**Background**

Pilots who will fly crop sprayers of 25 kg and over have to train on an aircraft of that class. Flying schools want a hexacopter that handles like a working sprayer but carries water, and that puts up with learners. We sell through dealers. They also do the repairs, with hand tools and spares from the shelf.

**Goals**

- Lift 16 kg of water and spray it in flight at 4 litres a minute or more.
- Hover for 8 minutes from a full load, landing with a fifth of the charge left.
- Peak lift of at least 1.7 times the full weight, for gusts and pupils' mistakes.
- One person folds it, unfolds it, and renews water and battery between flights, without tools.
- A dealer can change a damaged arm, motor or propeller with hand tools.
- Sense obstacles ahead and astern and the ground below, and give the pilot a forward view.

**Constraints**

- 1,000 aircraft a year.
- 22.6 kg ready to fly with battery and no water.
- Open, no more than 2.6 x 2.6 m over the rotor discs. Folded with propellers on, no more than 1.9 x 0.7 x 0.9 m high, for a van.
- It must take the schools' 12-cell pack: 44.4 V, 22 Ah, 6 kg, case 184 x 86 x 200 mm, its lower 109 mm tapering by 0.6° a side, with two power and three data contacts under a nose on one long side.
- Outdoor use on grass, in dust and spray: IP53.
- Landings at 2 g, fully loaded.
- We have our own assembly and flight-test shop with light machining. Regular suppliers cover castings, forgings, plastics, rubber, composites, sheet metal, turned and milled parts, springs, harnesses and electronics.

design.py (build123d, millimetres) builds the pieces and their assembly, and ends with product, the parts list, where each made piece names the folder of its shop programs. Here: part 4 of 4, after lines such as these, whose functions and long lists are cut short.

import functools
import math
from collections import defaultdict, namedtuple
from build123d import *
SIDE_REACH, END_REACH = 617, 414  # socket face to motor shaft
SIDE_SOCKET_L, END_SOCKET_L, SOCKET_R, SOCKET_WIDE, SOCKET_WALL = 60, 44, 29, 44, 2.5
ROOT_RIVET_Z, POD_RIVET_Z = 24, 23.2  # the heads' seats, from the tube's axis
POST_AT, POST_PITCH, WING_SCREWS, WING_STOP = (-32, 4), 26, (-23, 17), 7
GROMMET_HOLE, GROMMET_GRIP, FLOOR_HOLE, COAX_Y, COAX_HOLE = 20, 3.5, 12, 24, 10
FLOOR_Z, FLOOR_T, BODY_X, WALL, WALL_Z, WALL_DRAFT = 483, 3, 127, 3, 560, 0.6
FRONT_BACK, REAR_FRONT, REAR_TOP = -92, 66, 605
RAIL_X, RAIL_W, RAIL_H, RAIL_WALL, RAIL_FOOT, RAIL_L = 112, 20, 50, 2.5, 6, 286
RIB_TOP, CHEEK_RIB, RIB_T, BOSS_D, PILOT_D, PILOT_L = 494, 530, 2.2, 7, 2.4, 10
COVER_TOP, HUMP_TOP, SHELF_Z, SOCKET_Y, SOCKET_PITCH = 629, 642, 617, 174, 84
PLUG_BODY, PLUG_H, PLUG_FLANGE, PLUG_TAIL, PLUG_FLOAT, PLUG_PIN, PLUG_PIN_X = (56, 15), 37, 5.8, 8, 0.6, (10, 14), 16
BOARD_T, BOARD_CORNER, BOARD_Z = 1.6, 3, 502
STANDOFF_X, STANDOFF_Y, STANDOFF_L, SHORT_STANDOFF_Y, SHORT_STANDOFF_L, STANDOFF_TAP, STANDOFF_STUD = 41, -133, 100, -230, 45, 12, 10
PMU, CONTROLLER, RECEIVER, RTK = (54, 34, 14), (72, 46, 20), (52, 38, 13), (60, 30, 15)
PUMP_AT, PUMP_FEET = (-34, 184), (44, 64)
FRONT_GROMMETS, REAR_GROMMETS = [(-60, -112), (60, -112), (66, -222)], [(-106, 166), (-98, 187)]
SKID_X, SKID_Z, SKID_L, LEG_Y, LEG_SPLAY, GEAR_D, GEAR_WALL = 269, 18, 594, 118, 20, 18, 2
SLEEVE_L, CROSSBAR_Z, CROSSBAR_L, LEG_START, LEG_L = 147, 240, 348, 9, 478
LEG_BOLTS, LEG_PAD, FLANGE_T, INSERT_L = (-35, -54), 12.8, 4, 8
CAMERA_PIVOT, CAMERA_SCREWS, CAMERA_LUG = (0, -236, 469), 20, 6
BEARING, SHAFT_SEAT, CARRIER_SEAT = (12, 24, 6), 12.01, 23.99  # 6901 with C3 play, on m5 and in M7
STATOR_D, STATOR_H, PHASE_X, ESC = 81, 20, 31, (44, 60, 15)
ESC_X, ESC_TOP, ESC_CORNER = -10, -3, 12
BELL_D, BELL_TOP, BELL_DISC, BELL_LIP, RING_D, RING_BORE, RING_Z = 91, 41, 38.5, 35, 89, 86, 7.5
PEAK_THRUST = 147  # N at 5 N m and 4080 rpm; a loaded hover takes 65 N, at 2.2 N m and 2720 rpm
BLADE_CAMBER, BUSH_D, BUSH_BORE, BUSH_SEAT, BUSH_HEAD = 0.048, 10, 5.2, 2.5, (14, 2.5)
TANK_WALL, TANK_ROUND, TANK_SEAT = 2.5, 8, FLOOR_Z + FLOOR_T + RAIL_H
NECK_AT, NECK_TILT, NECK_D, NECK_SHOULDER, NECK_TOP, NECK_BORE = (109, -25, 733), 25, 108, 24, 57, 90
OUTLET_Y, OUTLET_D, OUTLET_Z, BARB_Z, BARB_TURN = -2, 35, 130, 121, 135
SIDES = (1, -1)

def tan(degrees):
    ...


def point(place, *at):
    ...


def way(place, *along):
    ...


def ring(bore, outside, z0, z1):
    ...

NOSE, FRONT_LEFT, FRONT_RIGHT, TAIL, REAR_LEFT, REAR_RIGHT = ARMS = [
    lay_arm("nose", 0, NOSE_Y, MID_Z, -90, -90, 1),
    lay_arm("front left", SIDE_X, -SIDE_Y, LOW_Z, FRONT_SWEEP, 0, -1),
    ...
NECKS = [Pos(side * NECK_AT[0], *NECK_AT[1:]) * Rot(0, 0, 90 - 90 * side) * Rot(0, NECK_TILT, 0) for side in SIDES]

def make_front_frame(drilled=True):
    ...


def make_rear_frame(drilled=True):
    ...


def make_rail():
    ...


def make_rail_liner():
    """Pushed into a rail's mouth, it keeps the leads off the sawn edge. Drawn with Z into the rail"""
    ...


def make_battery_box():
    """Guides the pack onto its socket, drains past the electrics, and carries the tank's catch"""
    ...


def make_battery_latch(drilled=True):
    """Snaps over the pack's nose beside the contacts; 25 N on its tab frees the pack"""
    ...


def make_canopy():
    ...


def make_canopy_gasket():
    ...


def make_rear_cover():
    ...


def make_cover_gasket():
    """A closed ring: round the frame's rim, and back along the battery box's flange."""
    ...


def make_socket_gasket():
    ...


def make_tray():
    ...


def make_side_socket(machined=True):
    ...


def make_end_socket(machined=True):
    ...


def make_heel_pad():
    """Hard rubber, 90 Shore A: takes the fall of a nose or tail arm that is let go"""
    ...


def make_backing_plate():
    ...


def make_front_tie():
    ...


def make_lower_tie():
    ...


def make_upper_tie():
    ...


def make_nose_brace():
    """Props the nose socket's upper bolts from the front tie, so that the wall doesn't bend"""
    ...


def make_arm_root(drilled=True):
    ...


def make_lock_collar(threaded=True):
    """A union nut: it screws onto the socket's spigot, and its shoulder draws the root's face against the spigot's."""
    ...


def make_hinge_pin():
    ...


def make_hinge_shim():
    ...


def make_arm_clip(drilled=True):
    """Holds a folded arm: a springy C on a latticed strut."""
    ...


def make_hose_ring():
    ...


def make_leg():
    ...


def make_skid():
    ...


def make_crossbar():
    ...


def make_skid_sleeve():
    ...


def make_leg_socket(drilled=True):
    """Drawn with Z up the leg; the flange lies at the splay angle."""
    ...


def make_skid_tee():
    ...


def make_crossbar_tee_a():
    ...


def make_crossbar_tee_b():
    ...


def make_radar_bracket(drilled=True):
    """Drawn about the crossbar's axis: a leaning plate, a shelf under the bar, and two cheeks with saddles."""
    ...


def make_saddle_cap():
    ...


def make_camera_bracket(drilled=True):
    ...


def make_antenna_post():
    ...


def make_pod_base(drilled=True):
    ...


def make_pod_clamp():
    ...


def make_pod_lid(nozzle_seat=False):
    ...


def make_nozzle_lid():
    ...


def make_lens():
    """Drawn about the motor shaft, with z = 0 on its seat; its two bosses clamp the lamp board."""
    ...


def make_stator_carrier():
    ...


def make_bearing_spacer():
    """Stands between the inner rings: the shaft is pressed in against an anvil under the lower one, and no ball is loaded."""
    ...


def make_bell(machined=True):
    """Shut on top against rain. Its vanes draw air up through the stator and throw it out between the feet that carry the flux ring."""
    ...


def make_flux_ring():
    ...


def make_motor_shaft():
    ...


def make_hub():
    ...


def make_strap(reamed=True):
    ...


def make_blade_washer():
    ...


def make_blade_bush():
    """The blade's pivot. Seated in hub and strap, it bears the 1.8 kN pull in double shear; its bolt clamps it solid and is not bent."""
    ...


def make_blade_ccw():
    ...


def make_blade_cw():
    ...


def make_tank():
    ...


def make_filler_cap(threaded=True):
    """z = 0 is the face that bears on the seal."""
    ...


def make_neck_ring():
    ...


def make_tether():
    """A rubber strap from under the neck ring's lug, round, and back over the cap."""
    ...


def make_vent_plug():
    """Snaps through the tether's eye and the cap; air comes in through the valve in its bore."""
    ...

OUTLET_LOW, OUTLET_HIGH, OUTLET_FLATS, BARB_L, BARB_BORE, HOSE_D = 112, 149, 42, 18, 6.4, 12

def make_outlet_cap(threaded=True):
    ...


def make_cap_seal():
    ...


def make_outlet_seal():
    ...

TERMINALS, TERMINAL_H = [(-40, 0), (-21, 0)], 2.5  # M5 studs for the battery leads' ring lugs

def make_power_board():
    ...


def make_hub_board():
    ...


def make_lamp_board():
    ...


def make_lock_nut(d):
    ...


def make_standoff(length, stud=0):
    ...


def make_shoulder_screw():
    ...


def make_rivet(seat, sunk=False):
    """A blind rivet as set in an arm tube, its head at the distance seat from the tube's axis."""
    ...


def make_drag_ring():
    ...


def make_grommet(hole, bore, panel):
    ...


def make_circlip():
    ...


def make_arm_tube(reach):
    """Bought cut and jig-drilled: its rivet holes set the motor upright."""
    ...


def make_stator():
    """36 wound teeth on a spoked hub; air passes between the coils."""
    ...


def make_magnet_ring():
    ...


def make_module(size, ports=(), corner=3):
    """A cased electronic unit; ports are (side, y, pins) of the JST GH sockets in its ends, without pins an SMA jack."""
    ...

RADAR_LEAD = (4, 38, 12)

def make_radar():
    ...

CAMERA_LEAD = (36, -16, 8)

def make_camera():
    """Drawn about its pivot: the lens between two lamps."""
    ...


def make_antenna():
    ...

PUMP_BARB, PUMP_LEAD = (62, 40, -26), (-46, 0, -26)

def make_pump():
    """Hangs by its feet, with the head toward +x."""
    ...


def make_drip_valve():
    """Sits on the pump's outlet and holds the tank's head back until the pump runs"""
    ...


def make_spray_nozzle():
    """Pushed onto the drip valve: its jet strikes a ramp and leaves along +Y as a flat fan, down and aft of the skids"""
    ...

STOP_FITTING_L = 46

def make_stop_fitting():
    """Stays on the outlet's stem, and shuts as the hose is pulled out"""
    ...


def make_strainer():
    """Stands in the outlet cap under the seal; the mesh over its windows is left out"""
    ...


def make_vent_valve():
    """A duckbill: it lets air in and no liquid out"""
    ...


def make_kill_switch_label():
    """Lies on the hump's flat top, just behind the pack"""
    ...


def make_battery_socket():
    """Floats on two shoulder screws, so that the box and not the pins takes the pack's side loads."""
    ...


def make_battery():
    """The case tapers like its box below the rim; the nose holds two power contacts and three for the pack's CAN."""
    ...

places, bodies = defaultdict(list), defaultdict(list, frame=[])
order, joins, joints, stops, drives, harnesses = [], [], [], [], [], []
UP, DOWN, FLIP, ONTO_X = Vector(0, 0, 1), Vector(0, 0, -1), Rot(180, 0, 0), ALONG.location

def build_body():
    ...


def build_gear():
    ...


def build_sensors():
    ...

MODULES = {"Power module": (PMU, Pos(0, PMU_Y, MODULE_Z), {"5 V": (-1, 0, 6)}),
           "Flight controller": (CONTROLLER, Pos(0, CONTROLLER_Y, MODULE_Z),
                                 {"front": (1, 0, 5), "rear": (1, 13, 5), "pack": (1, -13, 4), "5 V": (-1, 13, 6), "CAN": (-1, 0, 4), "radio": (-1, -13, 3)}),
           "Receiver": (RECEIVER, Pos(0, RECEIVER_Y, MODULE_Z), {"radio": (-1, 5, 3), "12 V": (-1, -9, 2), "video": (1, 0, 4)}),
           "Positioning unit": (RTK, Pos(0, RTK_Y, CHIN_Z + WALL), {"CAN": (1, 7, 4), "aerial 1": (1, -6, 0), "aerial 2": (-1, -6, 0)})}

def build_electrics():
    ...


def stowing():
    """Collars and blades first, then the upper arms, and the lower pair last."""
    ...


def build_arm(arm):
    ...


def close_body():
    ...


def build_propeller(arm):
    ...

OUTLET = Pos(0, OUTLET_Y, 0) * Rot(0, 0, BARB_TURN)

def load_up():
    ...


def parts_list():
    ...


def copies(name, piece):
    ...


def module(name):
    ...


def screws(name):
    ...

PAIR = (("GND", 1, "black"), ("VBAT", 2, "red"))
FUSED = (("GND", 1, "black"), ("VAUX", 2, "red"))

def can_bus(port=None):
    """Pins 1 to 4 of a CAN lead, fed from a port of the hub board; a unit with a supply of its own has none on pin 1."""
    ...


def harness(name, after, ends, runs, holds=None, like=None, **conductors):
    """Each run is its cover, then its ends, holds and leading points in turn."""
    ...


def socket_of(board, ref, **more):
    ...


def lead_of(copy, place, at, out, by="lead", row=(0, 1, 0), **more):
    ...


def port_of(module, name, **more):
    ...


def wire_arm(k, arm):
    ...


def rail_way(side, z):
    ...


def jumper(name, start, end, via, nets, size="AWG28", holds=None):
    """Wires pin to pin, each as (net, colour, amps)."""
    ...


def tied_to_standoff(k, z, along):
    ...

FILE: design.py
def wire_body():
    front, rear, hub, controller = "Power board-1", "Power board-2", "Hub board-1", "Flight controller"
    socket = Pos(0, SOCKET_Y, REAR_TOP - PLUG_TAIL)
    lugs = {f"{end} {net}": {"board": board, "ref": ref, "by": "ring M5", "at": point(place, *spot, BOARD_T + TERMINAL_H), "row": UP,
                            "out": way(place, 0, 1, 1).normalized()}
            for end, board, place in zip(("front", "rear"), (front, rear), places["Power board"])
            for net, ref, spot in zip(("GND", "VBAT"), ("J1", "J11"), TERMINALS)}
    harness("Battery", hub,  # soldered to the socket on the bench; its 45 degree lugs are nutted to the boards' studs from above
            {"socket": lead_of("Battery socket-1", socket, (0, 0, 0), (0, 0, -1), "solder", (1, 0, 0), pitch=20, amps=180, mm2=20), **lugs},
            [[None, "socket", (10, 172, 560), "rear fork"],
             ["braid", "socket", (-25, 173, 550), (-85, 178, 526), "aft", "fore", (-96, -164, 545), (-72, -146, 562), "front fork"],
             *[[None, f"{lug.split()[0]} fork", lug] for lug in lugs]],
            {**{name: {"by": "glue", "on": f"Rail liner-{3 + (end < 0)}", "at": (-RAIL_X, end * (RAIL_L / 2 - 4), 522), "along": (0, -1, 0)}  # silicone staking in the rail's mouths
                for name, end in (("aft", 1), ("fore", -1))},
             "rear fork": {"at": (30, 171, 548), "along": (0.1, 0, -1)}, "front fork": {"at": (-31, -146, 548), "along": (0.1, 0, -1)}},
            wires=[[net, f"socket.{pin}", f"{end} {net}.1", f"AWG8 silicone {colour}", 52] for end in ("front", "rear") for net, pin, colour in PAIR])
    jumper("Battery data", lead_of("Battery socket-1", socket, (24, 0, 0), (0, 0, -1), pitch=1.5), port_of(controller, "pack"),
           [(60, 170, 560), (92, 170, 514), *rail_way(1, 508), (86, -168, 556), (70, -200, 598)], can_bus())
    throttles = [(net, colour, 0.02) for net, colour in (("GND", "black"), ("PWM3", "blue"), ("PWM1", "white"), ("PWM2", "yellow"), ("AUX", "green"))]
    jumper("Front throttles", socket_of(front, "J10"), port_of(controller, "front"), [(20, -160, 565), (60, -196, 590)], throttles)
    jumper("Rear throttles", socket_of(rear, "J10"), port_of(controller, "rear"),
           [(10, 170, 528), (85, 172, 522), *rail_way(1, 522), (90, -165, 570), (65, -182, 604)], throttles)
    supply, twelve = [lead_of("Power module-1", MODULES["Power module"][1], (PMU[0] / 2, y, PMU[2] / 2), (1, 0, 0), pitch=2.5, after="Power module-1")
                      for y in (-9, 8)]
    jumper("Module supply", socket_of(front, "J5"), supply, [(40, -162, 565), (58, -159, 592)], [(net, colour, 0.5) for net, pin, colour in FUSED], "AWG20")
    jumper("Five volts", port_of("Power module", "5 V"), port_of(controller, "5 V"), [(-56, -166, 606)],
           [*[("+5V", "red", 0.3)] * 2, ("CURRENT", "white", 0), ("VOLTAGE", "yellow", 0.01), *[("GND", "black", 0.3)] * 2], "AWG26")
    jumper("Twelve volts", twelve, socket_of(hub, "J6"), [(56, -141, 592), (52, -118, 560)], [("+12V", "red", 1.1), ("GND", "black", 1.1)], "AWG24")
    jumper("Receiver supply", socket_of(hub, "J7"), port_of("Receiver", "12 V"), [(4, -107, 542), (-30, -112, 556), "post", (-62, -210, 588), (-56, -250, 604)],
           [("+12V_J7", "red", 0.35), ("GND", "black", 0.35)], "AWG26", tied_to_standoff(1, 566, (0, -1, 0.4)))
    jumper("Radio", port_of(controller, "radio"), port_of("Receiver", "radio"), [(-54, -226, 609)],
           [("+5V", "red", 0), ("SBUS", "white", 0.02), ("GND", "black", 0.02)], "AWG26")
    jumper("Controller bus", socket_of(hub, "J3"), port_of(controller, "CAN"), [(-25, -113, 555), "post", (-60, -186, 596)],
           can_bus(), holds=tied_to_standoff(1, 572, (0, -1, 0.4)))
    jumper("Positioning bus", socket_of(hub, "J4"), port_of("Positioning unit", "CAN"), [(22, -118, 538), "post", (64, -205, 512), (50, -240, 516)],
           can_bus("J4"), holds=tied_to_standoff(2, 525, (0, -1, -0.3)))
    for k, (arm, side) in enumerate(zip((FRONT_LEFT, FRONT_RIGHT), SIDES), 1):
        via = [point(arm.fold, x, y, side * z) for x, y, z in ((*POST_AT, SOCKET_R), (-40, 16, 8), (-arm.socket, COAX_Y, 0))]
        harness(f"Antenna {k}", f"Antenna-{k}",
                {"a": lead_of(f"Antenna-{k}", places["Antenna"][k - 1], (0, 0, 0), (0, 0, -1)),
                 "b": port_of("Positioning unit", f"aerial {k}", fitted_in_place=True)},
                [[None, "a", *via, (side * 98, -190, 506), (side * 80, -225, 526), "rib", (side * 70, -266, 522), "b"]],
                {"rib": {"by": "glue", "on": "Front frame-1", "at": (side * 76, -246, CHEEK_RIB + 1.2), "along": (0, -1, 0)}},
                cables=[{"kind": "RG178 coax", "d": 1.8, "from": "a", "to": "b", "amps": 0.05}])


def sensor_cable(nets):
    return [{"kind": f"{len(nets)}x0.08 twisted cable", "d": 3, "from": "a", "to": "b",
             "cores": [[net, str(pin), str(pin), colour, amps] for pin, (net, colour, amps) in enumerate(nets, 1)]}]

def wire_outside():
    """Each radar's cable is tied behind the crossbar and a leg, and enters through the floor."""
    inside = ([(60, -112, 495), (40, -111, 535)], [(-60, -112, 495), (-45, -111, 532)],
              [(*REAR_GROMMETS[0], 492), *rail_way(-1, 502), (-85, -150, 506), (-62, -128, 535), (-30, -116, 548)])
    for k, side, end, ref, near, hole in ((1, 1, -1, "J5", [(30, -152, 306), (46, -138, 295), (46, -122, 265), (62, -108, 245)], FRONT_GROMMETS[1]),
                                          (2, -1, -1, "J1", [(40, -166, 204), (56, -135, 215), (38, -97, 232), (-30, -95, 238), (-70, -106, 240)], FRONT_GROMMETS[0]),
                                          (3, -1, 1, "J2", [(-46, 148, 295), (-62, 130, 246)], REAR_GROMMETS[0])):
        y, leg = end * LEG_Y + GEAR_D / 2 + 1.6, f"Leg-{3 - side - (end > 0)}"
        holds = {"bar": {"tie": f"Crossbar-{1 + (end < 0)}", "at": (side * 122, y, CROSSBAR_Z), "along": (side, 0, 0)},
                 **{name: {"tie": leg, "at": (side * (SKID_X - (z - SKID_Z) * tan(LEG_SPLAY)), y, z), "along": (-side * tan(LEG_SPLAY), 0, 1)}
                    for name, z in (("low", 285), ("high", 390))}}
        harness(f"Radar {k}", "Hub board-1",
                {"a": lead_of(f"Radar-{k}", places["Radar"][k - 1], RADAR_LEAD, (1, 0, 0)), "b": socket_of("Hub board-1", ref, fitted_in_place=True)},
                [[None, "a", *near, "bar", (side * 168, y + 7, CROSSBAR_Z + 6), "low", "high", (side * 110, y + 5, 425),
                  (*hole, FLOOR_Z - 8), *inside[k - 1], "b"]], holds, cables=sensor_cable(can_bus(ref)))
    hole = FRONT_GROMMETS[2]
    harness("Camera", "Hub board-1",
            {"a": lead_of("Camera-1", Pos(*CAMERA_PIVOT), CAMERA_LEAD, (0, 1, 0), row=(1, 0, 0)), "b": port_of("Receiver", "video", fitted_in_place=True)},
            [[None, "a", (46, -228, 460), (*hole, FLOOR_Z - 6), (*hole, 500), (64, -216, 545), (62, -234, 585), "b"]],
            cables=sensor_cable([("+12V_J7", "red", 0.2), ("VIDEO", "yellow", 0.02), ("LAMPS", "white", 0.02), ("GND", "black", 0.2)]))
    pump = Pos(*PUMP_AT, FLOOR_Z)
    harness("Pump", "Pump-1",
            {"pump": lead_of("Pump-1", pump, PUMP_LEAD, (-1, 0, 0), pitch=2), "power": socket_of("Power board-2", "J5", fitted_in_place=True),
             "speed": socket_of("Power board-2", "J9", fitted_in_place=True)},
            [["sleeve", "pump", (*REAR_GROMMETS[1], FLOOR_Z), "fork"], [None, "fork", (-44, 203, 538), "power"], [None, "fork", "speed"]],
            {"fork": {"at": (-76, 206, 520), "along": (1, 0.2, 0.8)}},
            wires=[*[[net, f"pump.{pin}", f"power.{pin}", f"AWG22 silicone {colour}", 1.5] for net, pin, colour in FUSED],
                   ["AUX", "pump.3", "speed.1", "AWG28 silicone white", 0.02], ["GND", "pump.4", "speed.2", "AWG28 silicone black", 0.02]])
    x, y, z = PUMP_BARB
    harness("Suction hose", "@tank",
            {"a": lead_of("Stop fitting-1", OUTLET, (OUTLET_FLATS / 2 + STOP_FITTING_L, 0, BARB_Z), (1, 0, 0), "fitting"),
             "b": lead_of("Pump-1", pump, (x, -y, z), (0, -1, 0), "fitting", (1, 0, 0))},
            [[None, "a", (-80, 82, 180), (-50, 80, 280), (20, 82, 390), "b"]], cables=[{"kind": "black PU hose 12x8", "d": HOSE_D, "from": "a", "to": "b"}])


if __name__ == "__main__":
    build_body()
    build_gear()
    build_sensors()
    build_electrics()
    for each in ARMS:
        build_arm(each)
    close_body()
    for each in ARMS:
        build_propeller(each)
    load_up()
    for number, each in enumerate(ARMS, 1):
        wire_arm(number, each)
    wire_body()
    wire_outside()

    assembly = Compound(children=[
        *copies("Front frame", make_front_frame()),  # Front frame
        *copies("Rear frame", make_rear_frame()),  # Rear frame
        *copies("Rail", make_rail()),  # Rail
        *copies("Canopy", make_canopy()),  # Canopy
        *copies("Canopy gasket", make_canopy_gasket()),  # Canopy gasket
        *copies("Rear cover", make_rear_cover()),  # Rear cover
        *copies("Cover gasket", make_cover_gasket()),  # Cover gasket
        *copies("Socket gasket", make_socket_gasket()),  # Socket gasket
        *copies("Battery box", make_battery_box()),  # Battery box
        *copies("Battery latch", make_battery_latch()),  # Battery latch
        *copies("Rail liner", make_rail_liner()),  # Rail liner
        *copies("Tray", make_tray()),  # Tray
        *copies("Nose brace", make_nose_brace()),  # Nose brace
        *copies("Heel pad", make_heel_pad()),  # Heel pad
        *copies("Side socket", make_side_socket()),  # Side socket
        *copies("End socket", make_end_socket()),  # End socket
        *copies("Backing plate", make_backing_plate()),  # Backing plate
        *copies("Front tie", make_front_tie()),  # Front tie
        *copies("Lower tie", make_lower_tie()),  # Lower tie
        *copies("Upper tie", make_upper_tie()),  # Upper tie
        *copies("Arm root", make_arm_root()),  # Arm root
        *copies("Lock collar", make_lock_collar()),  # Lock collar
        *copies("Hinge pin", make_hinge_pin()),  # Hinge pin
        *copies("Hinge shim", make_hinge_shim()),  # Hinge shim
        *copies("Arm clip", make_arm_clip()),  # Arm clip
        *copies("Hose ring", make_hose_ring()),  # Hose ring
        *copies("Leg", make_leg()),  # Leg
        *copies("Skid", make_skid()),  # Skid
        *copies("Crossbar", make_crossbar()),  # Crossbar
        *copies("Skid sleeve", make_skid_sleeve()),  # Skid sleeve
        *copies("Leg socket", make_leg_socket()),  # Leg socket
        *copies("Skid tee", make_skid_tee()),  # Skid tee
        *copies("Crossbar tee A", make_crossbar_tee_a()),  # Crossbar tee A
        *copies("Crossbar tee B", make_crossbar_tee_b()),  # Crossbar tee B
        *copies("Radar bracket", make_radar_bracket()),  # Radar bracket
        *copies("Saddle cap", make_saddle_cap()),  # Saddle cap
        *copies("Camera bracket", make_camera_bracket()),  # Camera bracket
        *copies("Antenna post", make_antenna_post()),  # Antenna post
        *copies("Pod base", make_pod_base()),  # Pod base
        *copies("Pod clamp", make_pod_clamp()),  # Pod clamp
        *copies("Pod lid", make_pod_lid()),  # Pod lid
        *copies("Nozzle lid", make_nozzle_lid()),  # Nozzle lid
        *copies("Lens", make_lens()),  # Lens
        *copies("Stator carrier", make_stator_carrier()),  # Stator carrier
        *copies("Bearing spacer", make_bearing_spacer()),  # Bearing spacer
        *copies("Bell", make_bell()),  # Bell
        *copies("Flux ring", make_flux_ring()),  # Flux ring
        *copies("Motor shaft", make_motor_shaft()),  # Motor shaft
        *copies("Hub", make_hub()),  # Hub
        *copies("Strap", make_strap()),  # Strap
        *copies("Blade washer", make_blade_washer()),  # Blade washer
        *copies("Blade bush", make_blade_bush()),  # Blade bush
        *copies("Blade CCW", make_blade_ccw()),  # Blade CCW
        *copies("Blade CW", make_blade_cw()),  # Blade CW
        *copies("Tank", make_tank()),  # Tank
        *copies("Filler cap", make_filler_cap()),  # Filler cap
        *copies("Neck ring", make_neck_ring()),  # Neck ring
        *copies("Tether", make_tether()),  # Tether
        *copies("Vent plug", make_vent_plug()),  # Vent plug
        *copies("Outlet cap", make_outlet_cap()),  # Outlet cap
        *copies("Cap seal", make_cap_seal()),  # Cap seal
        *copies("Outlet seal", make_outlet_seal()),  # Outlet seal
        *copies("Power board", make_power_board()),  # Power board
        *copies("Hub board", make_hub_board()),  # Hub board
        *copies("Lamp board", make_lamp_board()),  # Lamp board
        *copies("Stator", make_stator()),  # Stator
        *copies("Magnet ring", make_magnet_ring()),  # Magnet ring
        *copies("Circlip", make_circlip()),  # Circlip
        *copies("Standoff", make_standoff(STANDOFF_L)),  # Standoff
        *copies("Short standoff", make_standoff(SHORT_STANDOFF_L, STANDOFF_STUD)),  # Short standoff
        *copies("Shoulder screw", make_shoulder_screw()),  # Shoulder screw
        *copies("Root rivet", make_rivet(ROOT_RIVET_Z, sunk=True)),  # Root rivet
        *copies("Pod rivet", make_rivet(POD_RIVET_Z)),  # Pod rivet
        *copies("Drag ring", make_drag_ring()),  # Drag ring
        *copies("Wave washer", ring(BUSH_D + 0.5, 20, 0, 0.5)),  # Wave washer
        *copies("Radar", make_radar()),  # Radar
        *copies("Camera", make_camera()),  # Camera
        *copies("Antenna", make_antenna()),  # Antenna
        *copies("Pump", make_pump()),  # Pump
        *copies("Drip valve", make_drip_valve()),  # Drip valve
        *copies("Spray nozzle", make_spray_nozzle()),  # Spray nozzle
        *copies("Stop fitting", make_stop_fitting()),  # Stop fitting
        *copies("Strainer", make_strainer()),  # Strainer
        *copies("Vent valve", make_vent_valve()),  # Vent valve
        *copies("Kill switch label", make_kill_switch_label()),  # Kill switch label
        *copies("Battery socket", make_battery_socket()),  # Battery socket
        *copies("Battery", make_battery()),  # Battery
        *copies("Side arm tube", make_arm_tube(SIDE_REACH)),  # Side arm tube
        *copies("End arm tube", make_arm_tube(END_REACH)),  # End arm tube
        *copies("Bearing inner ring", ring(BEARING[0], 15.8, 0, BEARING[2])),  # Bearing inner ring
        *copies("Bearing outer ring", ring(16.2, BEARING[1], 0, BEARING[2])),  # Bearing outer ring
        *copies("Speed controller", make_module(ESC, corner=ESC_CORNER)),  # Speed controller
        *module("Flight controller"),  # Flight controller
        *module("Power module"),  # Power module
        *module("Receiver"),  # Receiver
        *module("Positioning unit"),  # Positioning unit
        *copies("Arm grommet", make_grommet(GROMMET_HOLE, 9, GROMMET_GRIP)),  # Arm grommet
        *copies("Coax grommet", make_grommet(COAX_HOLE, 2.5, GROMMET_GRIP)),  # Coax grommet
        *copies("Floor grommet", make_grommet(FLOOR_HOLE, 5, FLOOR_T)),  # Floor grommet
        *copies("Insert M3", ring(3, 4, -3, 0)),  # Insert M3
        *copies("Insert M4", ring(4, 5, -INSERT_L, 0)),  # Insert M4
        *copies("Lock nut M3", make_lock_nut(3)),  # Lock nut M3
        *copies("Lock nut M4", make_lock_nut(4)),  # Lock nut M4
        *screws("Screw M3x8"),  # Screw M3x8
        *screws("Screw M3x10"),  # Screw M3x10
        *screws("Screw M3x12"),  # Screw M3x12
        *screws("Screw M3x25"),  # Screw M3x25
        *screws("Screw M3x30"),  # Screw M3x30
        *screws("Screw M4x12"),  # Screw M4x12
        *screws("Screw M4x25"),  # Screw M4x25
        *screws("Socket screw"),  # Socket screw
        *screws("Pin screw"),  # Pin screw
        *screws("Blade bolt"),  # Blade bolt
        *screws("Button screw M3x8"),  # Button screw M3x8
        *screws("Button screw M4x10"),  # Button screw M4x10
        *screws("Brace screw"),  # Brace screw
        *screws("Tapping screw"),  # Tapping screw
        *screws("Long tapping screw"),  # Long tapping screw
        *screws("Tie screw"),  # Tie screw
    ])

    product = {
        "name": "Heavy-lift hexacopter training drone",
        "yearly": 1000,
        "pieces": parts_list(),
        "bodies": bodies,
        "joins": joins,
        "joints": sorted(joints, key=lambda joint: joint["on"] != "frame"),
        "stops": stops,
        "drives": drives,
        "slings": [[f"Tether-{k}", "frame", f"filler cap {k}"] for k in (1, 2)],  # the eye swivels on the vent plug
        "harnesses": harnesses,
        "order": order,
        "balances": True,
        "tools": [{"on": "Tank-1", "at": [0, NECK_AT[1], TANK_SEAT], "payload_kg": 16}],
        "carries": [{"on": ["Tank-1"], "newtons": 160}],
        "spec": {"grams": 22600, "size": [None, None, 813], "volts": 44.4, "ip": 53,
                 "loads": [{"on": f"Hub-{k}", "newtons": PEAK_THRUST, "way": UP, "at": point(ARMS[k - 1].pod, 0, 0, BELL_TOP)} for k in (1, 2, 5)],
                 "flows": [{"of": "water", "bar": 0.1, "in": point(NECKS[0], 0, 0, NECK_SHOULDER),
                            "out": point(OUTLET, OUTLET_FLATS / 2 + STOP_FITTING_L - 3, 0, BARB_Z), "bore": 6}]},
        "show": [*[{"move": move, "seconds": 0.7} for move in stowing()],
                 *[{"move": dict.fromkeys(move, 0), "seconds": 0.7} for move in reversed(stowing())],
                 {"move": {"camera tilt": 30, **{f"{arm.name} rotor": 1800 for arm in ARMS}}, "seconds": 3.5, "steady": True}],
    }
